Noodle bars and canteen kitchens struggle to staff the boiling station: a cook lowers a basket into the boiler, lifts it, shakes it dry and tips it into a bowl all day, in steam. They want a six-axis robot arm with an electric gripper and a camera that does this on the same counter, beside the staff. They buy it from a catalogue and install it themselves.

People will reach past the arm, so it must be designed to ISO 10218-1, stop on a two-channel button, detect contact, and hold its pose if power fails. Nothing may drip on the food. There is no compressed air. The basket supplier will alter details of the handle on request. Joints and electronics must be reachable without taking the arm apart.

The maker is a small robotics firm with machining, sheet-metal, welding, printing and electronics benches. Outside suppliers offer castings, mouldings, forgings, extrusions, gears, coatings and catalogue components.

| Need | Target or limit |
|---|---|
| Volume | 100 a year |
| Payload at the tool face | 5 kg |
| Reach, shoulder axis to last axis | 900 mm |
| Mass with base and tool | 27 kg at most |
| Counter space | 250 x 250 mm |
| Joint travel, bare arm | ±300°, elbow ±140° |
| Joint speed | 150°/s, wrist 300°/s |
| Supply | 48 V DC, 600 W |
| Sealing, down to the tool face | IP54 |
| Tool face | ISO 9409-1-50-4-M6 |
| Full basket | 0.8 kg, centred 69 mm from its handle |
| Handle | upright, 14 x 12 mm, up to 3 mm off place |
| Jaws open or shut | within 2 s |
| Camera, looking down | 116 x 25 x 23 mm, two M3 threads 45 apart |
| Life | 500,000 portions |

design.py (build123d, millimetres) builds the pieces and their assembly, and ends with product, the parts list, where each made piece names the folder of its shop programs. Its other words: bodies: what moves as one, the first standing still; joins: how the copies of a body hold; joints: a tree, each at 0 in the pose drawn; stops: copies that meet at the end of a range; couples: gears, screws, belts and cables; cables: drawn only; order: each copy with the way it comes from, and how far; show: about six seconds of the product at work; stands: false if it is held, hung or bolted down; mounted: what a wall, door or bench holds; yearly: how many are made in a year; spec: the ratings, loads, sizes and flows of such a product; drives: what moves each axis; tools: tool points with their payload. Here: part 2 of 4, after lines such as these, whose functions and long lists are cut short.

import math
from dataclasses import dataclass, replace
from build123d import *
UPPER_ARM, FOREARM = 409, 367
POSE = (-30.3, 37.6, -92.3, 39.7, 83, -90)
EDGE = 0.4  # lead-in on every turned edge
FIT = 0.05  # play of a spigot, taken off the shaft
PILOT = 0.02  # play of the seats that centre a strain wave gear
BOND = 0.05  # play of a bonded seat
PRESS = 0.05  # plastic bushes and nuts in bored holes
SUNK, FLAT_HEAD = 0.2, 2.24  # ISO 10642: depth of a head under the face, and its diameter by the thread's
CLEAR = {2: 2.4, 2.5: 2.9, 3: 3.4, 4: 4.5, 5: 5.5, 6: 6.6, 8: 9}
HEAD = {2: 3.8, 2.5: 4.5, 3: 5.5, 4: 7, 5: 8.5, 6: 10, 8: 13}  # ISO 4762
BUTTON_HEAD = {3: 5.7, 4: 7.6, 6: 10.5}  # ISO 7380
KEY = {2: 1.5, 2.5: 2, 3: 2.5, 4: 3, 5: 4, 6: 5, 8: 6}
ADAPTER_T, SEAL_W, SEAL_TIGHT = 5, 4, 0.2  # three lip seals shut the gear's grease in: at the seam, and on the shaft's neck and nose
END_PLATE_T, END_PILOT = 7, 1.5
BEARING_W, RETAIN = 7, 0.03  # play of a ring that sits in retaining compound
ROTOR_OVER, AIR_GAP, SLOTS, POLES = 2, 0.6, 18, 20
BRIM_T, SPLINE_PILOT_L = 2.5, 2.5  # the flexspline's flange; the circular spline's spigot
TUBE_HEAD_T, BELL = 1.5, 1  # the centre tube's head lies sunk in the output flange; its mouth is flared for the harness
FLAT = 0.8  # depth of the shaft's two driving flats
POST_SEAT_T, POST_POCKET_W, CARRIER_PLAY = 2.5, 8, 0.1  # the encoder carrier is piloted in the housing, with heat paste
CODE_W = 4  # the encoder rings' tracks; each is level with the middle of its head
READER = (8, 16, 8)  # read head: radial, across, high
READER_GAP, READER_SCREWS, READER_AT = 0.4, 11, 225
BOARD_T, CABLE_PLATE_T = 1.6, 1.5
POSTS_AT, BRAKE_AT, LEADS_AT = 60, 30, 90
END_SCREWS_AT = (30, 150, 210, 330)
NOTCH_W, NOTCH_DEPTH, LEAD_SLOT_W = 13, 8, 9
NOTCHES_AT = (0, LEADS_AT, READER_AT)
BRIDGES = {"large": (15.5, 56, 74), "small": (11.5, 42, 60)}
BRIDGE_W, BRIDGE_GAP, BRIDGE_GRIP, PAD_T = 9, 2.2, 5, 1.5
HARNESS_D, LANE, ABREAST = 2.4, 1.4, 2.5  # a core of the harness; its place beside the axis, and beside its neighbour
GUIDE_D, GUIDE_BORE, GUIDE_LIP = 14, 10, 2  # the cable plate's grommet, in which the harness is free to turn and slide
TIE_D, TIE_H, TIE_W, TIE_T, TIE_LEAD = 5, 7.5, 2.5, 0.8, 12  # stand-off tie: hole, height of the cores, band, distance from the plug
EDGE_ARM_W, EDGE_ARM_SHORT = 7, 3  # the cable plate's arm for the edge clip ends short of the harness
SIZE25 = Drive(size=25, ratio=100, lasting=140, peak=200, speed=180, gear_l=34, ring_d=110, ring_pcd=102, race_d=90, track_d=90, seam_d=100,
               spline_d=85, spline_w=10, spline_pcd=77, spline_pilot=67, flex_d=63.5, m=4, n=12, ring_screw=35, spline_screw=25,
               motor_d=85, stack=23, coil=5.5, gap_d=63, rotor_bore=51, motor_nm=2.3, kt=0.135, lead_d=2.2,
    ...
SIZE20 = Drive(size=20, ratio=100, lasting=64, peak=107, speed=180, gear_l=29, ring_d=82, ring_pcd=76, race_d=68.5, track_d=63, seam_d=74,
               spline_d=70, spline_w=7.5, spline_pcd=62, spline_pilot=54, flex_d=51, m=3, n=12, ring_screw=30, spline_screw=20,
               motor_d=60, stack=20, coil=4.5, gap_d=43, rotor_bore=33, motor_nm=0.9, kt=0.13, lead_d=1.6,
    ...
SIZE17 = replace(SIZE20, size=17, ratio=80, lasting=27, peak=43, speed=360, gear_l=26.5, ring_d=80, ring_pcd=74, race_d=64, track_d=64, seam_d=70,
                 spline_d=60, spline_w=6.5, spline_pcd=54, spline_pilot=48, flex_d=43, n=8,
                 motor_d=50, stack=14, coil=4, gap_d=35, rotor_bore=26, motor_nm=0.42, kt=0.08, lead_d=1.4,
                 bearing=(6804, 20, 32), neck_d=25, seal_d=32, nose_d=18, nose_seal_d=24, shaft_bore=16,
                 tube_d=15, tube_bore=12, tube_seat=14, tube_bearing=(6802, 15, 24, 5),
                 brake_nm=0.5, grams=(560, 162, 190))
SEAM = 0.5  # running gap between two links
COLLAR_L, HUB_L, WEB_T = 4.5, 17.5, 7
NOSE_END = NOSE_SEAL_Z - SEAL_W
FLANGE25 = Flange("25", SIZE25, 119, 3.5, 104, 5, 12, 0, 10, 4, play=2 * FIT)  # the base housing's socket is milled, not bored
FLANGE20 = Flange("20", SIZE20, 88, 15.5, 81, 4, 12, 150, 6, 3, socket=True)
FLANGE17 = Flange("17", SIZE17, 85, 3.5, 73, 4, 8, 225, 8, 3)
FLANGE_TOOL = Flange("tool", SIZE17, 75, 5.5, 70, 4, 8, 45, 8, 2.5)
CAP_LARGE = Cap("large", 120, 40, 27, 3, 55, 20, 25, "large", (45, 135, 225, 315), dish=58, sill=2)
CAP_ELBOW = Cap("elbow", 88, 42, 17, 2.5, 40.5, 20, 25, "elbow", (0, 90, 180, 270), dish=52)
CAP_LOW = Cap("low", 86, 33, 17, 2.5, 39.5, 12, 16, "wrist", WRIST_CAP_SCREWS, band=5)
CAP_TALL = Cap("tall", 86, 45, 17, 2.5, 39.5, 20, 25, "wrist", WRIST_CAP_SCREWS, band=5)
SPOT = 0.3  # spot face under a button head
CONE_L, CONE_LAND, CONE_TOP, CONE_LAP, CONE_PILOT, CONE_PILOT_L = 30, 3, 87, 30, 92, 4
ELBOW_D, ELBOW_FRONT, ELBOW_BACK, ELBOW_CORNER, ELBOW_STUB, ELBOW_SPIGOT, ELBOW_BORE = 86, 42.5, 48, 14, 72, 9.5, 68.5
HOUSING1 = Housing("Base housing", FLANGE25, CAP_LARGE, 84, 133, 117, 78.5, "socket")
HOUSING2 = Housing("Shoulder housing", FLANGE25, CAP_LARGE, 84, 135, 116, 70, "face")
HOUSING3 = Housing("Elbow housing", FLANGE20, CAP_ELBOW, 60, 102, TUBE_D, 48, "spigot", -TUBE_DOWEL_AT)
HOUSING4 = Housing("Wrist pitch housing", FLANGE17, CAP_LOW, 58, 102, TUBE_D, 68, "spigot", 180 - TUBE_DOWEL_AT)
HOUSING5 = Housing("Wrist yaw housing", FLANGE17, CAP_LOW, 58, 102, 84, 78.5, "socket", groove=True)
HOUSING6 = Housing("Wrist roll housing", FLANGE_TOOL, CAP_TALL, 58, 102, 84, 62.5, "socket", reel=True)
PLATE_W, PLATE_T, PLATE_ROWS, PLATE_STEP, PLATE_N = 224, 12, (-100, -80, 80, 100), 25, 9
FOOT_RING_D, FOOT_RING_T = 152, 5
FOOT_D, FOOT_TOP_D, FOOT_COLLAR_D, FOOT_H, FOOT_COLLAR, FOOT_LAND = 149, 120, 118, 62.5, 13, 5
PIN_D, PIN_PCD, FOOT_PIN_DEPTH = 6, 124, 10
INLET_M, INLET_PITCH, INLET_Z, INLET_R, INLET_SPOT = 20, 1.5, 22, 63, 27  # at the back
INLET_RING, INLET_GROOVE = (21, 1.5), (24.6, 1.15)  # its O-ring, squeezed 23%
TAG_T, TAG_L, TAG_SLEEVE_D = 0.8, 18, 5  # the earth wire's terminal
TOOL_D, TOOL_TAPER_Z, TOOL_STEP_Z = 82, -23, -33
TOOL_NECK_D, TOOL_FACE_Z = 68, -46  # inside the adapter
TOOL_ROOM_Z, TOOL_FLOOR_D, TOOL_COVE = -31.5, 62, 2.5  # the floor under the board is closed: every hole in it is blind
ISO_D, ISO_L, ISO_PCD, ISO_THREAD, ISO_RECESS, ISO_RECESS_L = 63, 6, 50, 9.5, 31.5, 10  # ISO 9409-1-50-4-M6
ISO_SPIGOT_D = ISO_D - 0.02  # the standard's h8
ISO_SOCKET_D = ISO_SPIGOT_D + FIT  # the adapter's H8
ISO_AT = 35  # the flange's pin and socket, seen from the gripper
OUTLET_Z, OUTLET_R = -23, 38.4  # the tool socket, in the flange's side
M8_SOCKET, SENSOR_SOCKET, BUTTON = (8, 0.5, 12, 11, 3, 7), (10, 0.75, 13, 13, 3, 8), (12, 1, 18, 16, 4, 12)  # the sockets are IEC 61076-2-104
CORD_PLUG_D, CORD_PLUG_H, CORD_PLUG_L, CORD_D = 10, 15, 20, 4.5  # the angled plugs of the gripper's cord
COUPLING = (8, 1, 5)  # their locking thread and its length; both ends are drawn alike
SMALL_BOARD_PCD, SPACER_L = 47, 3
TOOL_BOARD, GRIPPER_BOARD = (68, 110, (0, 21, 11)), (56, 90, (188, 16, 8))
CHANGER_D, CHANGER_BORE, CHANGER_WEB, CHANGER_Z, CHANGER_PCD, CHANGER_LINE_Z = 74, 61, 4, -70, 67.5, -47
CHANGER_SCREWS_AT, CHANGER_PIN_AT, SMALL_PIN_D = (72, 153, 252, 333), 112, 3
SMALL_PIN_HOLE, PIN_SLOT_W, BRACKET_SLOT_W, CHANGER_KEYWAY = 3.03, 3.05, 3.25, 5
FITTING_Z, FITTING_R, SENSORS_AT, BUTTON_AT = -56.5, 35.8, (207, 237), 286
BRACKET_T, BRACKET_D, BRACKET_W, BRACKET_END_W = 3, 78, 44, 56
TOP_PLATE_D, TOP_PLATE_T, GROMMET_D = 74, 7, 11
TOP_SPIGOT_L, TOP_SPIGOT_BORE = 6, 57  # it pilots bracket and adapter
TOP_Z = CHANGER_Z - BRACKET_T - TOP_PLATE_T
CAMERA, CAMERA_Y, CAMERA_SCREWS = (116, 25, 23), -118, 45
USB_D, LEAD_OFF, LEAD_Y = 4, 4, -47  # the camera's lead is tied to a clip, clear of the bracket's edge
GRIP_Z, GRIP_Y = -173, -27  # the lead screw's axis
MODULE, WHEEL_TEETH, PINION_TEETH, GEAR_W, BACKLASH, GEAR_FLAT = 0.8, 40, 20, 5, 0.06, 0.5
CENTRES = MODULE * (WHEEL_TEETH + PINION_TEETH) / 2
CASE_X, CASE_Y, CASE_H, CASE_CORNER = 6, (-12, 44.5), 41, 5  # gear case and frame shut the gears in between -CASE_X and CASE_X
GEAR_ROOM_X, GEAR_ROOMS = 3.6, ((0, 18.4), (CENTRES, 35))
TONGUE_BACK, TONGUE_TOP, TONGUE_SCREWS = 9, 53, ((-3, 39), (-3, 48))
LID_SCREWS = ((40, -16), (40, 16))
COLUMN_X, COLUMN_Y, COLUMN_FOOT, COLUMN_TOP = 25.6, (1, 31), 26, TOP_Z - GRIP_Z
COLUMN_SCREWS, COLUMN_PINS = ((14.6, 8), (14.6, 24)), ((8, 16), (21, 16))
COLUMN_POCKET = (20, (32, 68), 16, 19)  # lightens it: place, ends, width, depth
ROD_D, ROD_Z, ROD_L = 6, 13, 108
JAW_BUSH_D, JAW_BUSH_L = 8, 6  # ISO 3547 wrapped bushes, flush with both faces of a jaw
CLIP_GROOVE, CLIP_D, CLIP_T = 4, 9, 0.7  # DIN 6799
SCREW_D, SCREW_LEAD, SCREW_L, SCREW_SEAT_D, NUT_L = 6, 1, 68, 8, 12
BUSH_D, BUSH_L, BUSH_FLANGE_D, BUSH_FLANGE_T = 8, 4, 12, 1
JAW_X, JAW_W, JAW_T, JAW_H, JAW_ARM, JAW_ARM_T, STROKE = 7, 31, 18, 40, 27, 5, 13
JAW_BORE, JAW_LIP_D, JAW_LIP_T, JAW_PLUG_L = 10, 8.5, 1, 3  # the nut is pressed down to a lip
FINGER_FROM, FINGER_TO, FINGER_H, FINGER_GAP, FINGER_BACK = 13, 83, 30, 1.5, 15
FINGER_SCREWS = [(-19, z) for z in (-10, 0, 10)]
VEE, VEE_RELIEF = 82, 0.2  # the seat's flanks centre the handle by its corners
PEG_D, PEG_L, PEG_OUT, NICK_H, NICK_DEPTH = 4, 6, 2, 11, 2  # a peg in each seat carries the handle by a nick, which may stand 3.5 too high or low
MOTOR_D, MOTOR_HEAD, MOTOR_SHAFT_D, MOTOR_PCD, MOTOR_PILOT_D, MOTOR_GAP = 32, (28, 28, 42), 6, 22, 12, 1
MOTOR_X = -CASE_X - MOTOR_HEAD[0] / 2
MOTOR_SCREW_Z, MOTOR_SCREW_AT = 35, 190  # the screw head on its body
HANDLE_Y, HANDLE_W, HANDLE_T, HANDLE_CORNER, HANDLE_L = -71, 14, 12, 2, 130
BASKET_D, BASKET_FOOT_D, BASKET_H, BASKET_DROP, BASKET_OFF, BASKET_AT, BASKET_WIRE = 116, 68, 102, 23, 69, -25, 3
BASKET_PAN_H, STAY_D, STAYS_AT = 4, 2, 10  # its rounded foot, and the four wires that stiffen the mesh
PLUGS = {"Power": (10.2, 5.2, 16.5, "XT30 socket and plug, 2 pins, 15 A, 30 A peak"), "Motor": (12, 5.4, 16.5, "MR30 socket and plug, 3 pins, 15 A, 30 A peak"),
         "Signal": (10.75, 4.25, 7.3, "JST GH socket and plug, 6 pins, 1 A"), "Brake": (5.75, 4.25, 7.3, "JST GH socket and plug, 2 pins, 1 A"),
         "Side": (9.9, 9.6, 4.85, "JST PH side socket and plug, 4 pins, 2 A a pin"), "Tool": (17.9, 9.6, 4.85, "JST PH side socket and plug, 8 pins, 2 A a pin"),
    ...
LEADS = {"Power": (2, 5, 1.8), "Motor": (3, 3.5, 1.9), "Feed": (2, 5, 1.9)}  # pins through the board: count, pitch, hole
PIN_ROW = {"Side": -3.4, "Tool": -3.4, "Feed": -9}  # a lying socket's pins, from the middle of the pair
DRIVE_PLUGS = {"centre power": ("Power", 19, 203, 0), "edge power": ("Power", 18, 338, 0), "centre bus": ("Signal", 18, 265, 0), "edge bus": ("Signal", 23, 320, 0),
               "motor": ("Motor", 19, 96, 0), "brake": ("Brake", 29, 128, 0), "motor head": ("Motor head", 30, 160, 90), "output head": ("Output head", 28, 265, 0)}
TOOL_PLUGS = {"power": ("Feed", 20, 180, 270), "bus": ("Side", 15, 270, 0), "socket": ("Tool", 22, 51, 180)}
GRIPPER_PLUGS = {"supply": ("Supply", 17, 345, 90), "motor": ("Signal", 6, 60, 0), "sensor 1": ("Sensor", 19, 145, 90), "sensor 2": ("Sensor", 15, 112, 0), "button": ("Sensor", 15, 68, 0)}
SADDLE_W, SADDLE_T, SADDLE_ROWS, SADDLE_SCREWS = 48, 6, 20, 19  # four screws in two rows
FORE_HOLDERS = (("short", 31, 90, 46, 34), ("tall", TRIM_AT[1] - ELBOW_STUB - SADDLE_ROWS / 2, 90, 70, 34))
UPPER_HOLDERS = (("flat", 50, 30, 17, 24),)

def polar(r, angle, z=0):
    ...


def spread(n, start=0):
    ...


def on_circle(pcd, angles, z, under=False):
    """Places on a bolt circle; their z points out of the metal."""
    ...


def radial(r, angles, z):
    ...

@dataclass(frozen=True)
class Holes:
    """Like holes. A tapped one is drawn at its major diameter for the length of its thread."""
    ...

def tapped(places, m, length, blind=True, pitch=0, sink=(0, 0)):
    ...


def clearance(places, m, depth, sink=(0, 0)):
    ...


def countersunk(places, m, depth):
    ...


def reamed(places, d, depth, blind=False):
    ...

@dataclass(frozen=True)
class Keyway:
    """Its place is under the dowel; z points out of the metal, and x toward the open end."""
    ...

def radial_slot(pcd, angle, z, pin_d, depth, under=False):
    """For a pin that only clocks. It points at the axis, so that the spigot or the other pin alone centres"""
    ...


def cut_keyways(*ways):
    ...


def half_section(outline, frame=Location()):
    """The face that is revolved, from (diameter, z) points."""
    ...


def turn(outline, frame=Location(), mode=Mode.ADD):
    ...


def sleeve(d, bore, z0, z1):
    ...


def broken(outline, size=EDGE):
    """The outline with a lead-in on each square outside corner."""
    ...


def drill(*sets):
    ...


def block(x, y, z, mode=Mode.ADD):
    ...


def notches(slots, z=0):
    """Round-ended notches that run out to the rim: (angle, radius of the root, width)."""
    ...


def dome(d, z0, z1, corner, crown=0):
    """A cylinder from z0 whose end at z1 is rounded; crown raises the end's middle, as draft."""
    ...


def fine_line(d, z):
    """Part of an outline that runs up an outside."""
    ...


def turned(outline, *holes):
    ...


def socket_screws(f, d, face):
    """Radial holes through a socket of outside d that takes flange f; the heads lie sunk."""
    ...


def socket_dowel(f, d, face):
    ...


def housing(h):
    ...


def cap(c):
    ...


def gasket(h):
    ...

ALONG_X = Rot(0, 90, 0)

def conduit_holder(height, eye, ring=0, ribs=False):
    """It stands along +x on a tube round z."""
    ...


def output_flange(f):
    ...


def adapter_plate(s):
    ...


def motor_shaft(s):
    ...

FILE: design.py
def centre_tube_outline(s):
    """Its head stops and squares it in the output flange, and its bore passes the harness's plugs, one after the other.
    The wrist's is the journal up to the carrier's top, and steps down there for the output encoder's ring."""
    journal, seat, foot, shoulder = s.tube_bearing[1] - RETAIN, s.tube_seat - BOND, s.tube_foot - RETAIN, NOSE_END - SEAM
    if s.tube_seat < s.tube_bearing[1]:
        body = [(journal, shoulder), (journal, s.carrier_top), (seat, s.carrier_top), (seat, s.tube_end)]
    else:
        body = [(s.tube_d, shoulder), (s.tube_d, s.carrier_z - SEAM), (journal, s.carrier_z - SEAM), (journal, s.tube_end)]
    head = [(s.tube_bore, BELL - HUB_L), (s.tube_bore + 2 * BELL, -HUB_L), (s.tube_head, -HUB_L), (s.tube_head, TUBE_HEAD_T - HUB_L), (foot, TUBE_HEAD_T - HUB_L)]
    return broken([*head, (foot, shoulder), *body, (s.tube_bore, s.tube_end)], 0.25)


def centre_tube(s):
    return turned(centre_tube_outline(s))


def end_plate_outline(s):
    front, pilot = s.back - END_PILOT, s.motor_d - 2 - FIT
    return broken([(s.bearing_seat, front), (pilot, front), (pilot, s.back), (s.plate_d, s.back), (s.plate_d, s.brake_z), (s.bearing[2] - 4, s.brake_z),
                   (s.bearing[2] - 4, front + BEARING_W), (s.bearing_seat, front + BEARING_W)])


def end_plate_holes(s):
    return [clearance(on_circle(s.end_pcd, END_SCREWS_AT, s.brake_z), 3, END_PLATE_T),
            tapped(on_circle(s.brake_pcd, spread(3, BRAKE_AT), s.brake_z), 3, END_PLATE_T + END_PILOT, blind=False),
            tapped(on_circle(s.post_pcd, spread(3, POSTS_AT), s.brake_z), 3, END_PLATE_T, blind=False)]


def end_plate_notches(s):
    return [(LEADS_AT, s.coil_r - 3, LEAD_SLOT_W), (0, s.plate_d / 2 - 5, NOTCH_W)]


def end_plate(s):
    with BuildPart() as plate:
        turn(end_plate_outline(s))
        extrude(notches(end_plate_notches(s), s.brake_z), -END_PLATE_T - END_PILOT, mode=Mode.SUBTRACT)
        drill(*end_plate_holes(s))
    return plate.part


def carrier_outline(s):
    return broken(sleeve(s.rear_d - CARRIER_PLAY, s.tube_bearing[2] + RETAIN, s.carrier_z, s.carrier_top))


def reader_places(s, z):
    return [Rot(0, 0, READER_AT) * Pos(s.reader_r, side * READER_SCREWS / 2, z) for side in (-1, 1)]


def bridge_places(s, z):
    row, span, length = BRIDGES[s.board]
    return [Pos(side * (span + length) / 4, row, z) for side in (-1, 1)]


def carrier_holes(s):
    return [clearance(on_circle(s.post_pcd, spread(3, POSTS_AT), s.carrier_z + POST_SEAT_T), 3, POST_SEAT_T), clearance(reader_places(s, s.carrier_top), 2, s.carrier_t),
            tapped(bridge_places(s, s.carrier_top), 3, s.carrier_t, blind=False)]


def post_pockets(s):
    return [(a, (s.post_pcd - POST_POCKET_W) / 2, POST_POCKET_W) for a in spread(3, POSTS_AT)]


def rim_notches(s):
    return [(a, s.board_d / 2 - NOTCH_DEPTH, NOTCH_W) for a in NOTCHES_AT]


def encoder_carrier(s):
    with BuildPart() as carrier:
        turn(carrier_outline(s))
        extrude(notches(rim_notches(s), s.carrier_z), s.carrier_t, mode=Mode.SUBTRACT)
        extrude(notches(post_pockets(s), s.carrier_z + POST_SEAT_T), s.carrier_t, mode=Mode.SUBTRACT)
        drill(*carrier_holes(s))
    return carrier.part


def bridge_screws(s):
    return clearance(bridge_places(s, s.bridge_h), 3, s.bridge_h, sink=(HEAD[3] + 0.7, s.bridge_h - BRIDGE_GRIP))


def bridge_arch(s):
    return s.tube_end - s.carrier_top + 0.8


def heat_bridge(s):
    """It stands on the carrier, over the output encoder's ring."""
    row, span, length = BRIDGES[s.board]
    y = (row - BRIDGE_W / 2, row + BRIDGE_W / 2)
    with BuildPart() as bridge:
        block((-length / 2, length / 2), y, (0, s.bridge_h))
        block((-span / 2, span / 2), y, (0, bridge_arch(s)), Mode.SUBTRACT)
        drill(bridge_screws(s))
    return bridge.part


def gap_pad(s):
    row, span, _ = BRIDGES[s.board]
    with BuildPart() as pad:
        block((-span / 2, span / 2), (row - BRIDGE_W / 2, row + BRIDGE_W / 2), (0, PAD_T))
    return pad.part


def cable_eye(s):
    return 18 if s is SIZE25 else 12


def board_scale(s):
    return s.board_d / SIZE17.board_d


def plug_place(entry, scale=1):
    """On the board's top; a lying plug's lead leaves toward +y."""
    _, r, angle, own = entry
    return Pos(*polar(r * scale, angle, BOARD_T)) * Rot(0, 0, own)


def lead_holes(plugs, scale=1):
    sets = []
    for entry in plugs.values():
        if entry[0] in LEADS:
            count, pitch, hole = LEADS[entry[0]]
            sets.append(Holes([plug_place(entry, scale) * Pos((k - (count - 1) / 2) * pitch, PIN_ROW.get(entry[0], 0)) for k in range(count)], hole, BOARD_T))
    return sets


def drive_board(s):
    with BuildPart() as board:
        turn(sleeve(s.board_d, cable_eye(s), 0, BOARD_T))
        extrude(notches(rim_notches(s)), BOARD_T, mode=Mode.SUBTRACT)
        drill(Holes(on_circle(s.post_pcd, spread(3, POSTS_AT), BOARD_T), 3.2, BOARD_T))
        drill(*lead_holes(DRIVE_PLUGS, board_scale(s)))
    return board.part


def tie_spot(s):
    """Where the slack under the cap ends, just before the plugs."""
    x, y, _ = plug_place(DRIVE_PLUGS["centre power"], board_scale(s)).position
    return x + ABREAST / 2, y + TIE_LEAD


def cable_plate(s):
    with BuildPart() as plate:
        with BuildSketch():
            Circle(cable_eye(s) / 2 + 6)
            with PolarLocations(s.post_pcd / 4, 3, POSTS_AT):
                SlotCenterToCenter(s.post_pcd / 2, 6)
            Rectangle(s.edge_r - EDGE_ARM_SHORT, EDGE_ARM_W, align=(Align.MIN, Align.CENTER))
            with Locations(tie_spot(s)):
                Circle(TIE_D / 2 + 3.5)
                Circle(TIE_D / 2, mode=Mode.SUBTRACT)
            Circle(GUIDE_D / 2, mode=Mode.SUBTRACT)
            with PolarLocations(s.post_pcd / 2, 3, POSTS_AT):
                Circle(CLEAR[3] / 2, mode=Mode.SUBTRACT)
        extrude(amount=CABLE_PLATE_T)
    return plate.part


# ================================================================ bought parts of a drive
def ring_screws(s):
    return clearance(on_circle(s.ring_pcd, spread(s.n, 180 / s.n), s.spline_w + 1.5, under=True), s.m, s.gear_l)


def spline_threads(s):
    return tapped(on_circle(s.spline_pcd, spread(s.n), s.spline_w, under=True), s.m, 2 * s.m + 2)


def race(s, side, z0, z1):
    """The side of one ring that faces the other, with its half of the crossed rollers' track."""
    front, d, step = s.race_d + side * 0.3, s.track_d + side * 0.3, s.spline_w + 2 * s.m + 4.5
    stepped = [(front, step + side * 0.15), (d, step + side * 0.15)] * (d < front)
    z = ((step if stepped else s.spline_w) + s.gear_l - BRIM_T) / 2
    return [(front, z0), *stepped, (d, z - 1.2), (d + 2.3, z), (d, z + 1.2), (d, z1)]


def roller_outer_ring(s):
    z0, z1 = s.spline_w + 1.5, s.gear_l - BRIM_T
    return turned(broken([(s.ring_d - PILOT, z1), (s.ring_d - PILOT, z0), *race(s, 1, z0, z1)]), ring_screws(s))


def roller_inner_ring(s):
    z0, z1 = s.spline_w, s.gear_l - BRIM_T - 1.5
    return turned(broken([(s.spline_pilot, z1), (s.spline_pilot, z0), *race(s, -1, z0, z1)]), spline_threads(s))


def circular_spline(s):
    """Its spigot centres it in the inner roller ring, and its rim centres the output flange."""
    bore, rim, pilot, end = s.flex_d + 0.3, s.spline_d - PILOT, s.spline_pilot - PILOT, s.spline_w + SPLINE_PILOT_L
    return turned(broken([(bore, 0), (rim, 0), (rim, s.spline_w), (pilot, s.spline_w), (pilot, end), (bore, end)]),
                  clearance(on_circle(s.spline_pcd, spread(s.n), s.spline_w), s.m, s.spline_w))


def flexspline(s):
    """Its brim is centred by the same bore of the housing as the outer roller ring."""
    brim, rim = s.gear_l - BRIM_T, s.ring_d - PILOT
    return turned([(s.flex_d - 1.6, 0.5), (s.flex_d, 0.5), (s.flex_d, brim + 0.6), (s.race_d + 1, brim + 0.6), (s.race_d + 1, brim), (rim, brim), (rim, s.gear_l - EDGE),
                   (rim - 2 * EDGE, s.gear_l), (s.race_d + 1, s.gear_l), (s.race_d + 1, brim + 1.4), (s.flex_d - 1.6, brim + 1.4)], ring_screws(s))


def flatted_bore(d, z0, z1, flat=FLAT - FIT):
    with BuildSketch(Plane.XY.offset(z0)) as bore:
        Circle(d / 2)
        with Locations((d / 2 - flat, 0)):
            Rectangle(2, d, align=(Align.MIN, Align.CENTER), mode=Mode.SUBTRACT)
    extrude(bore.sketch, z1 - z0, mode=Mode.SUBTRACT)


def wave_generator(s):
    d, hub = s.flex_d - 1.9, s.cam_d + 1.6
    with BuildPart() as cam:
        turn([(0, -SEAM), (hub, -SEAM), (hub, 0.5), (d - 9, 0.5), (d - 9, 1.5), (d - 3, 1.5), (d - 3, 0.5), (d, 0.5), (d, s.spline_w),
              (s.cam_d + 0.8, s.spline_w), (s.cam_d + 0.8, s.spline_w - 1.2), (0, s.spline_w - 1.2)])
        flatted_bore(s.cam_d, -SEAM, s.spline_w)
    return cam.part


def stator(s):
    with BuildPart() as stack:
        turn(sleeve(s.motor_d, s.gap_d, s.stack_z, s.stack_z + s.stack))
        with Locations((0, 0, s.stack_z + s.stack / 2)), PolarLocations(s.gap_d / 2, SLOTS):
            Box(2.4, 1.2, s.stack, mode=Mode.SUBTRACT)
    return stack.part


def windings(s):
    outer, inner = s.motor_d - 4.2, s.gap_d + 2.6
    with BuildPart() as coils:
        for z in (s.stack_z - s.coil, s.stack_z + s.stack):
            turn(broken(sleeve(outer, inner, z, z + s.coil), 1))
    return coils.part


def rotor(s):
    d = s.gap_d - 2 * AIR_GAP
    with BuildPart() as ring:
        turn(broken(sleeve(d, s.rotor_bore, s.stack_z - ROTOR_OVER, s.stack_z + s.stack + ROTOR_OVER)))
        with Locations((0, 0, s.stack_z + s.stack / 2)), PolarLocations(d / 2, POLES):
            Box(3, 0.5, s.stack + 2 * ROTOR_OVER, mode=Mode.SUBTRACT)
    return ring.part


def brake_screws(s):
    return clearance(on_circle(s.brake_pcd, spread(3, BRAKE_AT), s.brake_z + s.brake_l), 3, s.brake_l)


def brake_body(s):
    top = s.brake_z + s.brake_l
    with BuildPart() as brake:
        turn(sleeve(s.brake_d, s.tail_d + 3, s.brake_z, top - 6.8))  # coil
        turn(sleeve(s.brake_d, s.tail_d + 7, top - 6.6, top - 4.6))  # armature
        turn(sleeve(s.brake_d, s.tail_d + 7, top - 2, top))  # counter plate
        with Locations((0, 0, top - 4.5)), PolarLocations(s.brake_pcd / 2, 3, BRAKE_AT):
            Cylinder(2.8, 6)
        drill(brake_screws(s))
    return brake.part


def brake_disc(s):
    top = s.brake_z + s.brake_l
    with BuildPart() as disc:
        turn(sleeve(s.brake_pcd - 10, 0, top - 4.35, top - 2.25))
        turn(sleeve(s.tail_d + 6, 0, top - 6.4, top))
        flatted_bore(s.tail_d, top - 7, top)
    return disc.part


def motor_code_ring(s):
    return turned(broken(sleeve(s.code_d, s.code_bore, s.shaft_end - CODE_W, s.shaft_end)))


def output_code_ring(s):
    d, track = s.tube_seat, s.tube_end - CODE_W
    return turned([(d, s.carrier_top), (d + 2.5, s.carrier_top), (d + 2.5, track), (s.code_d, track), (s.code_d, s.tube_end), (d, s.tube_end)])


def reader_holes(threaded):
    places = [Pos(0, side * READER_SCREWS / 2, READER[2]) for side in (-1, 1)]
    return tapped(places, 2, READER[2], blind=False) if threaded else clearance(places, 2, READER[2], sink=(4.2, 3))


def read_head(threaded):
    with BuildPart() as head:
        Box(*READER, align=(Align.CENTER, Align.CENTER, Align.MIN))
        drill(reader_holes(threaded))
    return head.part


def lip_seal(bore, outside):
    """Its open side, toward the grease, lies on z = 0."""
    d = outside + SEAL_TIGHT
    return turned([(bore, 0.8), (bore + 2.4, 2), (bore + 2.4, 0), (d - 1, 0), (d, 0.5), (d, SEAL_W), (bore + 1, SEAL_W), (bore, 1.5)])


def make_harness_guide():
    """A slit grommet in the cable plate's eye; the plate's top lies on z = 0."""
    d, lip, low = GUIDE_D + SEAL_TIGHT, GUIDE_D + 2 * GUIDE_LIP, -CABLE_PLATE_T
    return turned(broken([(GUIDE_BORE, low - GUIDE_LIP), (lip, low - GUIDE_LIP), (lip, low), (d, low), (d, 0), (lip, 0), (lip, GUIDE_LIP), (GUIDE_BORE, GUIDE_LIP)]))


def tie_band(plane):
    """Drawn tight round three cores that lie abreast."""
    cores = HARNESS_D - SEAL_TIGHT
    with BuildSketch(plane) as band:
        SlotCenterToCenter(2 * ABREAST, cores + 2 * TIE_T)
        SlotCenterToCenter(2 * ABREAST, cores, mode=Mode.SUBTRACT)
    extrude(band.sketch, TIE_W / 2, both=True)


def make_harness_tie():
    """Its skirt bears on z = 0, its arrowhead's wings catch under the plate, and the cores run along y."""
    head, under, r = TIE_H - HARNESS_D / 2 - TIE_T / 2, -CABLE_PLATE_T, TIE_D / 2
    wing = [(0.8, 0), (0.8, under - 2.8), (r - 0.9, under), (r - 0.9, -0.5), (r - 0.3, -0.5), (r - 0.3, under), (r + 0.4, under), (0.9, under - 4)]
    with BuildPart() as tie:
        turn([(0, 0), (9, 0), (9, 0.6), (4, 1.6), (4, head), (0, head)])
        with BuildSketch(Plane.XZ):
            Polygon(*wing, *[(-x, z) for x, z in reversed(wing)], align=None)
        extrude(amount=1.1, both=True)
        tie_band(Plane.XZ.shift_origin((0, 0, TIE_H)))
    return tie.part


def make_edge_clip():
    """It grips the end of a plate whose top lies on z = 0; the cores run along z."""
    y = (-EDGE_ARM_W / 2, EDGE_ARM_W / 2)
    with BuildPart() as clip:
        block((-EDGE_ARM_SHORT - 6, -HARNESS_D / 2 - TIE_T / 2), y, (-CABLE_PLATE_T - 1.5, 1))
        block((-EDGE_ARM_SHORT - 6, -EDGE_ARM_SHORT), y, (PRESS / 2 - CABLE_PLATE_T, -PRESS / 2), Mode.SUBTRACT)
        tie_band(Plane((0, 0, -TIE_W / 2), x_dir=(0, 1, 0), z_dir=(0, 0, 1)))
    return clip.part


def bearing_ring(bore, outside, width, outer):
    split = bore + 0.32 * (outside - bore)
    return turned(broken(sleeve(outside, split + 0.4, 0, width) if outer else sleeve(split, bore, 0, width), 0.3))


def o_ring(bore, cord):
    with BuildPart() as ring:
        Torus((bore + cord) / 2, cord / 2)
    return ring.part


def hexagon(flats, z0, z1, mode=Mode.ADD):
    with BuildSketch(Plane.XY.offset(z0)) as outline:
        RegularPolygon(flats / 2, 6, major_radius=False)
    extrude(outline.sketch, z1 - z0, mode=mode)


def cap_screw(m, length):
    with BuildPart() as screw:
        turn([(0, -length), (m, -length), (m, 0), (HEAD[m], 0), (HEAD[m], m), (0, m)])
        hexagon(KEY[m], 0.45 * m, m, Mode.SUBTRACT)
    return screw.part


def button_screw(m, length):
    with BuildPart() as screw:
        turn([(0, -length), (m, -length), (m, 0), (BUTTON_HEAD[m], 0), (0.92 * BUTTON_HEAD[m], 0.22 * m), (0.9 * m, 0.55 * m), (0, 0.55 * m)])
        hexagon((m + 1) / 2, 0.2 * m, m, Mode.SUBTRACT)
    return screw.part


def countersunk_screw(m, length):
    with BuildPart() as screw:
        turn([(0, -length), (m, -length), (m, (1 - FLAT_HEAD) * m / 2), (FLAT_HEAD * m, 0), (0, 0)])
        hexagon((m + 1) / 2, -0.35 * m, 0, Mode.SUBTRACT)
    return screw.part


STUD_L = 6


def standoff(length):
    with BuildPart() as post:
        hexagon(5.5, 0, length)
        turn(sleeve(3, 0, -STUD_L, 0))
        turn(sleeve(3, 0, length - STUD_L - 1, length), mode=Mode.SUBTRACT)
    return post.part


def plug(kind):
    length, width, height, _ = PLUGS[kind]
    with BuildPart() as mated:
        block((-length / 2, length / 2), (-width / 2, width / 2), (0, 0.6 * height))
        block((0.6 - length / 2, length / 2 - 0.6), (-width / 2, width / 2 - 0.6), (0, height))
        block((-1, 1), (0, width / 2), (0, 0.9 * height))  # key and latch
    return mated.part


def pin(d, length, bore=0):
    return turned(broken(sleeve(d, bore, 0, length), 0.3))


def make_earth_tag():
    """A crimped ring terminal; its wire leaves toward +y."""
    with BuildPart() as tag:
        turn(sleeve(8.5, 4.3, 0, TAG_T))
        block((-2, 2), (3, 8), (0, TAG_T))
        turn(sleeve(TAG_SLEEVE_D, 0, 7, TAG_L), Pos(0, 0, TAG_SLEEVE_D / 2 + 0.1) * Rot(-90, 0, 0))
    return tag.part


# ================================================================ tool
def small_board_screws(board, z):
    return on_circle(SMALL_BOARD_PCD, spread(2, board[1]), z)


def fitting_holes(fitting, d, bore, seat_r, angles, z):
    """Threads through a round wall, each with a spot face that takes the whole flange."""
    m, pitch, _, flange, _, _ = fitting
    return tapped(radial(d / 2, angles, z), m, (d - bore) / 2 + 1, False, pitch, (flange + 0.5, d / 2 - seat_r))


def tool_flange_outline():
    f, recess, neck = FLANGE_TOOL, TOOL_FACE_Z + ISO_RECESS_L, TOOL_FACE_Z + ISO_L
    return broken([(0, recess), (ISO_RECESS, recess), (ISO_RECESS, TOOL_FACE_Z), (ISO_SPIGOT_D, TOOL_FACE_Z), (ISO_SPIGOT_D, neck), (TOOL_NECK_D, neck),
                   (TOOL_NECK_D, TOOL_STEP_Z), (CHANGER_D, TOOL_STEP_Z), (TOOL_D, TOOL_TAPER_Z), (TOOL_D, -f.rim - 2), (TOOL_D - 4, -f.rim),
                   (f.fit_d, -f.rim), (f.fit_d, TOOL_ROOM_Z + TOOL_COVE), (TOOL_FLOOR_D, TOOL_ROOM_Z), (0, TOOL_ROOM_Z)])


def tool_flange_holes():
    f = FLANGE_TOOL
    return [socket_screws(f, TOOL_D, -f.rim), socket_dowel(f, TOOL_D, -f.rim),
            tapped(on_circle(ISO_PCD, spread(4, 45), TOOL_FACE_Z, under=True), 6, ISO_THREAD),
            reamed(on_circle(ISO_PCD, [0], TOOL_FACE_Z, under=True), PIN_D, 6.5, True),
            fitting_holes(M8_SOCKET, TOOL_D, f.fit_d, OUTLET_R, [0], OUTLET_Z), tapped(small_board_screws(TOOL_BOARD, TOOL_ROOM_Z), 3, 6.5)]


def make_tool_flange():
    return turned(tool_flange_outline(), *tool_flange_holes())


def small_board(board, plugs):
    d, _, notch = board
    with BuildPart() as disc:
        turn(sleeve(d, 0, 0, BOARD_T), Rot(0, 0, notch[0]))
        extrude(notches([notch]), BOARD_T, mode=Mode.SUBTRACT)
        drill(Holes(small_board_screws(board, BOARD_T), 3.2, BOARD_T), *lead_holes(plugs))
    return disc.part


def tool_adapter_outline():
    top, ledge, ceiling, mouth = TOOL_STEP_Z - SEAM, TOOL_FACE_Z + ISO_L - SEAM, TOOL_FACE_Z - CHANGER_WEB, TOOL_NECK_D + SEAM
    return broken([(CHANGER_BORE, CHANGER_Z), (CHANGER_D, CHANGER_Z), *fine_line(CHANGER_D, CHANGER_LINE_Z), (CHANGER_D, top), (mouth, top), (mouth, ledge),
                   (ISO_SOCKET_D, ledge), (ISO_SOCKET_D, TOOL_FACE_Z), (ISO_RECESS, TOOL_FACE_Z), (ISO_RECESS, ceiling), (CHANGER_BORE, ceiling)])


def adapter_fittings():
    """Holes of the gripper's inlet, the sensor sockets and the button."""
    return [fitting_holes(fitting, CHANGER_D, CHANGER_BORE, FITTING_R, angles, FITTING_Z)
            for fitting, angles in ((M8_SOCKET, [ISO_AT]), (SENSOR_SOCKET, SENSORS_AT), (BUTTON, [BUTTON_AT]))]


def tool_adapter_holes():
    return [clearance(on_circle(ISO_PCD, spread(4, ISO_AT + 45), TOOL_FACE_Z), 6, CHANGER_WEB),
            tapped(on_circle(CHANGER_PCD, CHANGER_SCREWS_AT, CHANGER_Z, under=True), 3, 8.5), *adapter_fittings()]


def tool_adapter_slot():
    return radial_slot(ISO_PCD, ISO_AT, TOOL_FACE_Z, PIN_D, CHANGER_WEB)


def changer_keyway(z=CHANGER_Z, depth=CHANGER_KEYWAY, width=PIN_SLOT_W):
    """In an underside, for the top plate's pin. It runs into the bore, so that the spigot alone centres."""
    return Keyway(Rot(0, 0, CHANGER_PIN_AT) * Pos(CHANGER_PCD / 2, 0, z) * Rot(0, 180, 0), (CHANGER_PCD - CHANGER_BORE) / 2, depth, width)


def make_tool_adapter():
    with BuildPart() as adapter:
        turn(tool_adapter_outline())
        cut_keyways(changer_keyway(), tool_adapter_slot())
        drill(*tool_adapter_holes())
    return adapter.part


def camera_places(z):
    return [Pos(side * CAMERA_SCREWS / 2, CAMERA_Y, z) for side in (-1, 1)]


def make_camera_bracket():
    with BuildPart() as bracket:
        with BuildSketch():
            Circle(BRACKET_D / 2)
            Rectangle(BRACKET_W, -CAMERA_Y, align=(Align.CENTER, Align.MAX))
            with Locations((0, CAMERA_Y)):
                RectangleRounded(BRACKET_END_W, 14, 4)
            Circle(CHANGER_BORE / 2 + FIT, mode=Mode.SUBTRACT)
        extrude(amount=BRACKET_T)
        cut_keyways(changer_keyway(0, BRACKET_T, BRACKET_SLOT_W))
        drill(clearance(on_circle(CHANGER_PCD, CHANGER_SCREWS_AT, BRACKET_T) + camera_places(BRACKET_T), 3, BRACKET_T))
    return bracket.part


def make_lead_clip():
    """It grips the edge of the bracket, whose top lies on z = 0; the lead runs along z."""
    y, tied = (-EDGE_ARM_W / 2, EDGE_ARM_W / 2), USB_D - SEAL_TIGHT
    with BuildPart() as clip:
        block((USB_D / 2, LEAD_OFF + 6), y, (-BRACKET_T - 1.5, TIE_W))
        block((LEAD_OFF, LEAD_OFF + 6), y, (PRESS / 2 - BRACKET_T, -PRESS / 2), Mode.SUBTRACT)
        turn(sleeve(tied + 2 * TIE_T, tied, 0, TIE_W))
    return clip.part


def camera_threads():
    return tapped(camera_places(0), 3, 5)


def make_camera():
    length, width, height = CAMERA
    with BuildPart() as camera:
        with BuildSketch(), Locations((0, CAMERA_Y)):
            RectangleRounded(length, width, 10)
        extrude(amount=-height)
        fillet(camera.edges().filter_by(Plane.XY), 4)
        block((-length / 2 + 12, length / 2 - 12), (CAMERA_Y - width / 2, CAMERA_Y - width / 2 + 1.5), (-11.5, -9.5), Mode.SUBTRACT)  # vent
        with Locations(*[(x, CAMERA_Y, -height) for x in (-32, -17, 5, 32)]):  # lenses
            Cylinder(4.5, 2, mode=Mode.SUBTRACT)
        drill(camera_threads())
    return camera.part


def top_plate_outline():
    top = TOP_Z + TOP_PLATE_T
    return broken([(0, TOP_Z), (TOP_PLATE_D, TOP_Z), (TOP_PLATE_D, top), (CHANGER_BORE - FIT, top), (CHANGER_BORE - FIT, top + TOP_SPIGOT_L),
                   (TOP_SPIGOT_BORE, top + TOP_SPIGOT_L), (TOP_SPIGOT_BORE, top), (0, top)])


def column_pin_places():
    return [Pos(x, GRIP_Y + y, TOP_Z + TOP_PLATE_T) for x, y in COLUMN_PINS]


def top_plate_slot():
    """For the column's second pin; it points at the first."""
    return Keyway(column_pin_places()[1], 0, TOP_PLATE_T, PIN_SLOT_W)


def top_plate_holes():
    top = TOP_Z + TOP_PLATE_T
    return [clearance([Pos(x, GRIP_Y + y, top) for x, y in COLUMN_SCREWS], 4, TOP_PLATE_T, sink=(7.7, 4.2)),
            reamed(column_pin_places()[:1], SMALL_PIN_HOLE, TOP_PLATE_T), reamed(on_circle(CHANGER_PCD, [CHANGER_PIN_AT], top), SMALL_PIN_D, TOP_PLATE_T),
            clearance(on_circle(CHANGER_PCD, CHANGER_SCREWS_AT, top), 3, TOP_PLATE_T), Holes([Pos(MOTOR_X, GRIP_Y + CENTRES, top)], GROMMET_D, TOP_PLATE_T),
            tapped(small_board_screws(GRIPPER_BOARD, top), 3, TOP_PLATE_T, blind=False)]

def make_top_plate():
    with BuildPart() as plate:
        turn(top_plate_outline())
        cut_keyways(top_plate_slot())
        drill(*top_plate_holes())
    return plate.part


# ================================================================ gripper
def sideways(x, spots, side=1):
    """Places at (y, z) on a face that looks along x."""
    return [Pos(x, y, z) * Rot(0, 90 * side, 0) for y, z in spots]


def side_profile(corners, x0, x1):
    with BuildSketch(Plane.YZ.offset(x0)) as profile:
        Polygon(*corners, align=None)
        fillet(profile.vertices(), CASE_CORNER)
    extrude(profile.sketch, x1 - x0)


RODS = ((0, -ROD_Z), (0, ROD_Z))
CASE_FOOT = [(CASE_Y[0], -CASE_H / 2), (CASE_Y[1], -CASE_H / 2), (CASE_Y[1], CASE_H / 2)]
CASE_CORNERS = CASE_FOOT + [(TONGUE_BACK, CASE_H / 2), (TONGUE_BACK, TONGUE_TOP), (CASE_Y[0], TONGUE_TOP)]
FRAME_CORNERS = CASE_FOOT + [(COLUMN_Y[1], CASE_H / 2), (COLUMN_Y[1], COLUMN_TOP), (COLUMN_Y[0], COLUMN_TOP), (COLUMN_Y[0], TONGUE_TOP), (CASE_Y[0], TONGUE_TOP)]


def motor_places(x):
    return sideways(x, [(CENTRES + y, z) for y, z, _ in (polar(MOTOR_PCD / 2, a) for a in spread(4, 45))])


def gear_case_holes():
    """The motor's pilot and the lead screw's bush lie in one floor; the two rods dowel the case to the frame."""
    floor, whole = CASE_X - GEAR_ROOM_X, CASE_X + GEAR_ROOM_X
    return [countersunk(motor_places(-GEAR_ROOM_X), 3, floor), reamed(sideways(-GEAR_ROOM_X, [(CENTRES, 0)]), MOTOR_PILOT_D, floor),
            reamed(sideways(-GEAR_ROOM_X, [(0, 0)]), BUSH_D, floor), reamed(sideways(GEAR_ROOM_X, RODS), ROD_D, whole),
            clearance(sideways(GEAR_ROOM_X, TONGUE_SCREWS), 4, whole), tapped(sideways(GEAR_ROOM_X, LID_SCREWS), 3, whole, blind=False)]


def make_gear_case():
    with BuildPart() as case:
        side_profile(CASE_CORNERS, -CASE_X, GEAR_ROOM_X)
        with BuildSketch(Plane.YZ):
            for y, d in GEAR_ROOMS:
                with Locations((y, 0)):
                    Circle(d / 2)
        extrude(amount=GEAR_ROOM_X, both=True, mode=Mode.SUBTRACT)
        drill(*gear_case_holes())
    return case.part


def frame_holes():
    lid = CASE_X - GEAR_ROOM_X
    return [tapped([Pos(x, y, COLUMN_TOP) for x, y in COLUMN_SCREWS], 4, 9), reamed([Pos(x, y, COLUMN_TOP) for x, y in COLUMN_PINS], SMALL_PIN_D, 7, True),
            reamed(sideways(GEAR_ROOM_X, [(0, 0)], -1), BUSH_D, lid), reamed(sideways(GEAR_ROOM_X, RODS, -1), ROD_D, lid),
            tapped(sideways(GEAR_ROOM_X, TONGUE_SCREWS, -1), 4, 12), clearance(sideways(GEAR_ROOM_X, LID_SCREWS, -1), 3, lid)]


def make_gripper_frame():
    """A column whose thin foot is the gear case's lid."""
    y, (z0, z1), width, depth = COLUMN_POCKET
    with BuildPart() as frame:
        side_profile(FRAME_CORNERS, GEAR_ROOM_X, COLUMN_X)
        block((CASE_X, COLUMN_X), CASE_Y, (-CASE_H, COLUMN_FOOT), Mode.SUBTRACT)
        with BuildSketch(Plane.YZ.offset(COLUMN_X)), Locations((y, (z0 + z1) / 2)):
            SlotCenterToCenter(z1 - z0, width, rotation=90)
        extrude(amount=-depth, mode=Mode.SUBTRACT)
        drill(*frame_holes())
    return frame.part


def jaw_holes():
    return [clearance(sideways(FINGER_BACK + JAW_ARM_T, FINGER_SCREWS), 3, JAW_ARM_T, sink=(6.2, 1.5)),
            Holes(sideways(JAW_X + JAW_W, [(0, 0)]), JAW_LIP_D, JAW_W, sink=(JAW_BORE, JAW_W - JAW_LIP_T)),
            reamed(sideways(JAW_X + JAW_W, RODS), JAW_BUSH_D, JAW_W)]


def make_jaw():
    with BuildPart() as jaw:
        block((JAW_X, JAW_X + JAW_W), (-JAW_T / 2, JAW_T / 2), (-JAW_H / 2, JAW_H / 2))
        block((FINGER_BACK, FINGER_BACK + JAW_ARM_T), (-JAW_ARM, 0), (-JAW_H / 2, JAW_H / 2))
        drill(*jaw_holes())
    return jaw.part


VEE_FLOOR = HANDLE_W / 2 + VEE_RELIEF


def vee_half(x):
    """Half the width of the finger's seat, x from the handle's middle."""
    lean = math.radians(VEE / 2)
    return HANDLE_T / 2 - HANDLE_CORNER + HANDLE_CORNER / math.cos(lean) + (HANDLE_W / 2 - HANDLE_CORNER - x) * math.tan(lean)


def finger_holes():
    return [tapped(sideways(FINGER_BACK, FINGER_SCREWS), 3, 8), reamed(sideways(VEE_FLOOR, [(HANDLE_Y, 0)], -1), PEG_D, PEG_L - PEG_OUT + 1, True)]


def make_finger():
    with BuildPart() as finger:
        block((FINGER_GAP, FINGER_BACK), (-FINGER_TO, -FINGER_FROM), (-FINGER_H / 2, FINGER_H / 2))
        with BuildSketch():
            Polygon(*[(x, HANDLE_Y + side * vee_half(x)) for x, side in ((0, -1), (VEE_FLOOR, -1), (VEE_FLOOR, 1), (0, 1))], align=None)
        extrude(amount=FINGER_H, both=True, mode=Mode.SUBTRACT)
        drill(*finger_holes())
    return finger.part


CLIP_X = JAW_X + JAW_W + STROKE


def make_guide_rod():
    d = ROD_D - 0.02
    half = [(d, CLIP_X), (CLIP_GROOVE, CLIP_X), (CLIP_GROOVE, CLIP_X + CLIP_T + FIT), (d, CLIP_X + CLIP_T + FIT), (d, ROD_L / 2 - 1), (d - 2, ROD_L / 2), (0, ROD_L / 2)]
    return turned([(size, -z) for size, z in reversed(half)] + half)


def make_rod_clip():
    with BuildPart() as clip:
        turn(sleeve(CLIP_D, CLIP_GROOVE, 0, CLIP_T))
        block((0, CLIP_D), (-0.4 * CLIP_GROOVE, 0.4 * CLIP_GROOVE), (0, CLIP_T), Mode.SUBTRACT)
    return clip.part


def make_screw_bush():
    """Its flange bears on z = 0. Pressing it in closes the bore by the interference."""
    bore, d, end = SCREW_D + FIT + PRESS, BUSH_D + PRESS, BUSH_L - BUSH_FLANGE_T
    return turned(broken([(bore, -BUSH_FLANGE_T), (BUSH_FLANGE_D, -BUSH_FLANGE_T), (BUSH_FLANGE_D, 0), (d, 0), (d, end), (bore, end)], 0.2))


def gear(teeth, bore):
    pitch_r = MODULE * teeth / 2
    base_r, tip_r, root_r = pitch_r * math.cos(math.radians(20)), pitch_r + MODULE, pitch_r - 1.25 * MODULE

    def involute(r):
        angle = math.acos(min(base_r / r, 1))
        return math.tan(angle) - angle

    def half(r):
        return math.degrees((math.pi * MODULE / 2 - BACKLASH) / (2 * pitch_r) + involute(pitch_r) - involute(r))

    flank = (max(base_r, root_r + 0.2), pitch_r, tip_r)
    with BuildPart() as wheel:
        with BuildSketch():
            with BuildLine():
                for a in spread(teeth):
                    for side in (-1, 1):
                        Line(polar(root_r, a + side * half(root_r)), polar(flank[0], a + side * half(flank[0])))
                        ThreePointArc(*[polar(r, a + side * half(r)) for r in flank])
                    Line(polar(tip_r, a - half(tip_r)), polar(tip_r, a + half(tip_r)))
                    Line(polar(root_r, a + half(root_r)), polar(root_r, a + 360 / teeth - half(root_r)))
            make_face()
        extrude(amount=GEAR_W)
        flatted_bore(bore, 0, GEAR_W, GEAR_FLAT)
    return wheel.part


def make_gripper_wheel():
    return gear(WHEEL_TEETH, MOTOR_SHAFT_D)


def make_gripper_pinion():
    return gear(PINION_TEETH, SCREW_SEAT_D)


def motor_threads():
    return tapped(motor_places(-CASE_X), 3, 7)


def make_gripper_motor():
    _, y, z = MOTOR_HEAD
    output = Pos(0, CENTRES) * ALONG_X
    with BuildPart() as motor:
        block((2 * MOTOR_X + CASE_X, -CASE_X), (CENTRES - y / 2, CENTRES + y / 2), (-z / 2, z / 2))
        fillet(motor.edges().filter_by(Axis.Z), 3)
        turn(broken(sleeve(MOTOR_D, 0, z / 2, COLUMN_TOP - MOTOR_GAP)), Pos(MOTOR_X, CENTRES))
        with Locations((MOTOR_X, CENTRES)), Locations(*radial(MOTOR_D / 2 - SPOT, [MOTOR_SCREW_AT], MOTOR_SCREW_Z)):
            add(button_screw(3, 2))
        turn(sleeve(MOTOR_PILOT_D - RETAIN, 0, MOTOR_X, 2 - CASE_X), output)
        turn(sleeve(MOTOR_SHAFT_D + 0.1, 0, MOTOR_X - 5.2, 0), output, Mode.SUBTRACT)
        drill(motor_threads())
    return motor.part


def gear_shaft(outline, seat):
    with BuildPart() as shaft:
        turn(outline, Rot(0, 0, 180))
        block(((seat - RETAIN) / 2 - GEAR_FLAT, seat), (-seat, seat), (-GEAR_W / 2 - 1, GEAR_W), Mode.SUBTRACT)
    return shaft.part


def make_gripper_motor_shaft():
    return gear_shaft(broken(sleeve(MOTOR_SHAFT_D - RETAIN, 0, MOTOR_X - 5, GEAR_W / 2 + 0.5), 0.3), MOTOR_SHAFT_D)


def make_lead_screw():
    """A hexagon key in either end, behind the jaw's plug, opens the gripper without power."""
    half = [(SCREW_SEAT_D - RETAIN, GEAR_W / 2), (SCREW_D, GEAR_W / 2), (SCREW_D, SCREW_L / 2), (0, SCREW_L / 2)]
    with BuildPart() as spindle:
        add(gear_shaft(broken([(d, -z) for d, z in reversed(half)] + half, 0.3), SCREW_SEAT_D))
        for z in (-SCREW_L / 2, SCREW_L / 2 - 3):
            hexagon(2.5, z, z + 3, Mode.SUBTRACT)
    return spindle.part


def panel_fitting(m, _, length, d, height, mouth):
    """A socket or button that screws into a wall; it bears on z = 0."""
    return turned([(0, -length), (m, -length), (m, 0), (d, 0), (d, height - 0.8), (d - 1.6, height), (mouth, height), (mouth, height - 1.5),
                   (mouth - 2.5, height - 1.5), (mouth - 2.5, height - 0.3), (0, height - 0.3)])


def make_base_socket():
    with BuildPart() as socket:
        add(panel_fitting(INLET_M, INLET_PITCH, 12, INLET_SPOT - 1, 14, 19))
        turn(sleeve(INLET_GROOVE[0], INLET_M, 0, INLET_GROOVE[1]), mode=Mode.SUBTRACT)
    return socket.part


def coupling_nut():
    m, pitch, length = COUPLING
    return tapped([Rot(180, 0, 0)], m, length + 2, False, pitch)


def cord_socket():
    with BuildPart() as socket:
        add(panel_fitting(*M8_SOCKET))
        turn(sleeve(COUPLING[0], 0, 0, M8_SOCKET[4] + COUPLING[2]))
    return socket.part


def make_cord_plug():
    """An angled M8 plug that stands on its socket; the cord leaves toward +y."""
    with BuildPart() as angled:
        turn(broken(sleeve(CORD_PLUG_D, 0, 0, CORD_PLUG_H + CORD_PLUG_D / 2)))
        turn([(0, 0), (CORD_PLUG_D - 1, 0), (CORD_D + 2, CORD_PLUG_L), (0, CORD_PLUG_L)], Pos(0, 0, CORD_PLUG_H) * Rot(-90, 0, 0))
        drill(coupling_nut())
    return angled.part


def wire(points, d, bend):
    with BuildLine() as path:
        FilletPolyline(*points, radius=bend)
    with BuildSketch(Plane(points[0], z_dir=Vector(points[1]) - Vector(points[0]))) as section:
        Circle(d / 2)
    sweep(section.sketch, path.wire())


def make_basket_handle():
    """The origin is the top of the grip; the basket lies toward +x."""
    rim, reach = -HANDLE_L - BASKET_DROP, BASKET_OFF - BASKET_D / 2 - 2.2
    with BuildPart() as handle:
        with BuildSketch():
            RectangleRounded(HANDLE_W, HANDLE_T, HANDLE_CORNER, rotation=-BASKET_AT)
        extrude(amount=-HANDLE_L)
        with Locations((0, 0, (PEG_D - FINGER_H - NICK_H) / 2)), PolarLocations(HANDLE_W / 2, 2, -BASKET_AT):
            Box(2 * NICK_DEPTH, HANDLE_T, NICK_H, mode=Mode.SUBTRACT)
        wire([(0, 0, 5 - HANDLE_L), (0, 0, rim), (reach, 0, rim)], BASKET_WIRE, 5)
    return handle.part


def make_basket_hook():
    with BuildPart() as hook:
        wire([(-3.5, 0, -HANDLE_L), (-3.5, 0, -HANDLE_L - 6), (-15, 0, -HANDLE_L - 23)], BASKET_WIRE, 5)
    return hook.part


def make_basket_loop():
    with BuildPart() as loop:
        wire([(3.5, 0, 0), (3.5, 0, 33), (-12, 8, 33), (-22, 10, 18), (-24, 2, 22), (-14, -2, 31), (-3.5, -2, 31), (-3.5, -2, 0)], 2, 3)
    return loop.part


def make_basket():
    """Rim, stays and mesh cup; the mesh is drawn coarser than it is woven, and the stays square"""
    ribs, hoops, thread = 36, 12, 1

    def across(z):
        return BASKET_D + (BASKET_D - BASKET_FOOT_D) * z / BASKET_H

    def strip(z0, z1, thick):
        return [(across(z0) - thick, z0), (across(z0) + thick, z0), (across(z1) + thick, z1), (across(z1) - thick, z1)]

    with BuildPart() as basket:
        Torus(BASKET_D / 2, 2.2)
        rib = extrude(half_section(strip(-BASKET_H + 0.5, -1, thread * 0.7)), thread / 2, both=True, mode=Mode.PRIVATE)
        with PolarLocations(0, ribs, 5):
            add(rib)
        stay = extrude(half_section(strip(-BASKET_H + 0.5, -1, STAY_D), Pos(thread / 2, 0)), STAY_D / 2, both=True, mode=Mode.PRIVATE)
        with PolarLocations(0, 4, STAYS_AT):
            add(stay)
        for k in range(1, hoops):
            turn(strip(-k * BASKET_H / hoops, thread - k * BASKET_H / hoops, thread * 1.2))
        with BuildPart():
            dome(BASKET_FOOT_D + 2.5, thread - BASKET_H, -BASKET_H - BASKET_PAN_H, BASKET_PAN_H)
            with BuildPart(mode=Mode.SUBTRACT):
                dome(BASKET_FOOT_D - 2, thread - BASKET_H, thread - BASKET_H - BASKET_PAN_H, BASKET_PAN_H - thread)
    return basket.part


# ================================================================ pieces that come in several sizes
def make_base_housing():
    return housing(HOUSING1)


def make_shoulder_housing():
    return housing(HOUSING2)


def make_elbow_housing():
    return housing(HOUSING3)


def make_wrist_pitch_housing():
    return housing(HOUSING4)


def make_wrist_yaw_housing():
    return housing(HOUSING5)


def make_wrist_roll_housing():
    return housing(HOUSING6)


def make_cap_large():
    return cap(CAP_LARGE)


def make_cap_elbow():
    return cap(CAP_ELBOW)


def make_cap_low():
    return cap(CAP_LOW)


def make_cap_tall():
    return cap(CAP_TALL)


def make_gasket_large():
    return gasket(HOUSING1)


def make_gasket_elbow():
    return gasket(HOUSING3)


def make_gasket_wrist():
    return gasket(HOUSING4)


def make_output_flange_25():
    return output_flange(FLANGE25)


def make_output_flange_20():
    return output_flange(FLANGE20)


def make_output_flange_17():
    return output_flange(FLANGE17)


def make_output_flange_tool():
    return output_flange(FLANGE_TOOL)


def make_adapter_plate_25():
    return adapter_plate(SIZE25)


def make_adapter_plate_20():
    return adapter_plate(SIZE20)


def make_adapter_plate_17():
    return adapter_plate(SIZE17)


def make_motor_shaft_25():
    return motor_shaft(SIZE25)


def make_motor_shaft_20():
    return motor_shaft(SIZE20)


def make_motor_shaft_17():
    return motor_shaft(SIZE17)


def make_centre_tube_25():
    return centre_tube(SIZE25)


def make_centre_tube_20():
    return centre_tube(SIZE20)


def make_centre_tube_17():
    return centre_tube(SIZE17)


def make_end_plate_25():
    return end_plate(SIZE25)


def make_end_plate_20():
    return end_plate(SIZE20)


def make_end_plate_17():
    return end_plate(SIZE17)


def make_encoder_carrier_25():
    return encoder_carrier(SIZE25)


def make_encoder_carrier_20():
    return encoder_carrier(SIZE20)


def make_encoder_carrier_17():
    return encoder_carrier(SIZE17)


def make_heat_bridge_large():
    return heat_bridge(SIZE25)


def make_heat_bridge_small():
    return heat_bridge(SIZE17)


def make_drive_board_large():
    return drive_board(SIZE25)


def make_drive_board_small():
    return drive_board(SIZE17)


def make_cable_plate_large():
    return cable_plate(SIZE25)


def make_cable_plate_small():
    return cable_plate(SIZE17)


def make_tool_board():
    return small_board(TOOL_BOARD, TOOL_PLUGS)


def make_gripper_board():
    return small_board(GRIPPER_BOARD, GRIPPER_PLUGS)


def make_conduit_holder_flat():
    return conduit_holder(*UPPER_HOLDERS[0][3:], ribs=True)


def make_conduit_holder_short():
    return conduit_holder(*FORE_HOLDERS[0][3:])


def make_conduit_holder_tall():
    return conduit_holder(*FORE_HOLDERS[1][3:], SADDLE_ROWS / 2)


# ================================================================ where the links stand
def stub_end(h):
    """From a housing's frame to that of the joint whose flange sits in its socket."""
    return h.stub_frame * Pos(0, 0, h.stub + h.takes.rim)


FOOT = Pos(0, 0, PLATE_T + FOOT_RING_T)
OUT1 = FOOT * Pos(0, 0, FOOT_H + FLANGE25.rim)
JOINT1 = OUT1 * Rot(0, 0, POSE[0] - 90)
OUT2 = JOINT1 * stub_end(HOUSING1)
JOINT2 = OUT2 * Rot(0, 0, 180 + POSE[1])
JOINT3 = JOINT2 * Pos(UPPER_ARM, 0, HOUSING2.mid - HOUSING3.mid) * Rot(0, 0, 180)
OUT3 = JOINT3 * Rot(0, 0, 180 + POSE[2])
ELBOW = OUT3 * Pos(0, 0, -FLANGE20.rim - ELBOW_FRONT)
JOINT4 = ELBOW * Pos(FOREARM, 0, HOUSING4.mid) * Rot(0, 180, 0)
OUT4 = JOINT4 * Rot(0, 0, 180 + POSE[3])
JOINT5 = OUT4 * stub_end(HOUSING5).inverse()
OUT5 = JOINT5 * Rot(0, 0, POSE[4])
JOINT6 = OUT5 * stub_end(HOUSING6).inverse()
OUT6 = JOINT6 * Rot(0, 0, POSE[5])
TOOL = OUT6 * Rot(0, 0, -ISO_AT)
CONE = JOINT2 * HOUSING2.stub_frame * Pos(0, 0, HOUSING2.stub)
UPPER_TUBE = CONE * Pos(0, 0, CONE_L)
FORE_TUBE = ELBOW * ALONG_X * Pos(0, 0, ELBOW_STUB)
GRIPPER = TOOL * Pos(0, GRIP_Y, GRIP_Z)
HANDLE = GRIPPER * Pos(0, HANDLE_Y, FINGER_H / 2) * Rot(0, 0, BASKET_AT)

LINKS = ("base", "shoulder", "upper arm", "forearm", "wrist 1", "wrist 2", "tool")
# name, housing, its frame, its link, the output flange's frame, its link
AXES = (("base turn", HOUSING1, JOINT1, "shoulder", OUT1, "base"),
        ("shoulder lift", HOUSING2, JOINT2, "upper arm", OUT2, "shoulder"),
        ("elbow", HOUSING3, JOINT3, "upper arm", OUT3, "forearm"),
        ("wrist pitch", HOUSING4, JOINT4, "forearm", OUT4, "wrist 1"),
        ("wrist yaw", HOUSING5, JOINT5, "wrist 1", OUT5, "wrist 2"),
        ("tool roll", HOUSING6, JOINT6, "wrist 2", OUT6, "tool"))

# ================================================================ bill of pieces and order of assembly
ALUMINIUM, CASTING, BLACK, GREY, BRIGHT = "aluminium 6061-T6", "aluminium A356", "#141418 paint", "#8490a0 paint", "aluminium"
FOAM, STAINLESS = "foam", "stainless steel 304"
UP, DOWN, RIGHT, LEFT = (0, 0, 1), (0, 0, -1), (1, 0, 0), (-1, 0, 0)
PIECES, PLACES, BODIES, JOINS, JOINTS, COUPLES, DRIVES, CLOSING = {}, {}, {link: [] for link in LINKS}, [], [], [], [], []


def point(frame, at=(0, 0, 0)):
    return [round(v, 4) for v in (frame * Pos(*at)).position]


def way(frame, along=UP):
    return [round(v, 7) for v in (frame * Pos(*along)).position - frame.position]


def threads(sets):
    return [{"male": False, "d": h.d, "pitch": h.pitch, "from": point(p, (0, 0, -h.sink[1])), "to": point(p, (0, 0, -h.thread))}
            for h in sets if h.thread for p in h.places]


def stud(d, pitch, length):
    return {"male": True, "d": d, "pitch": pitch, "from": [0, 0, 0], "to": [0, 0, -length]}
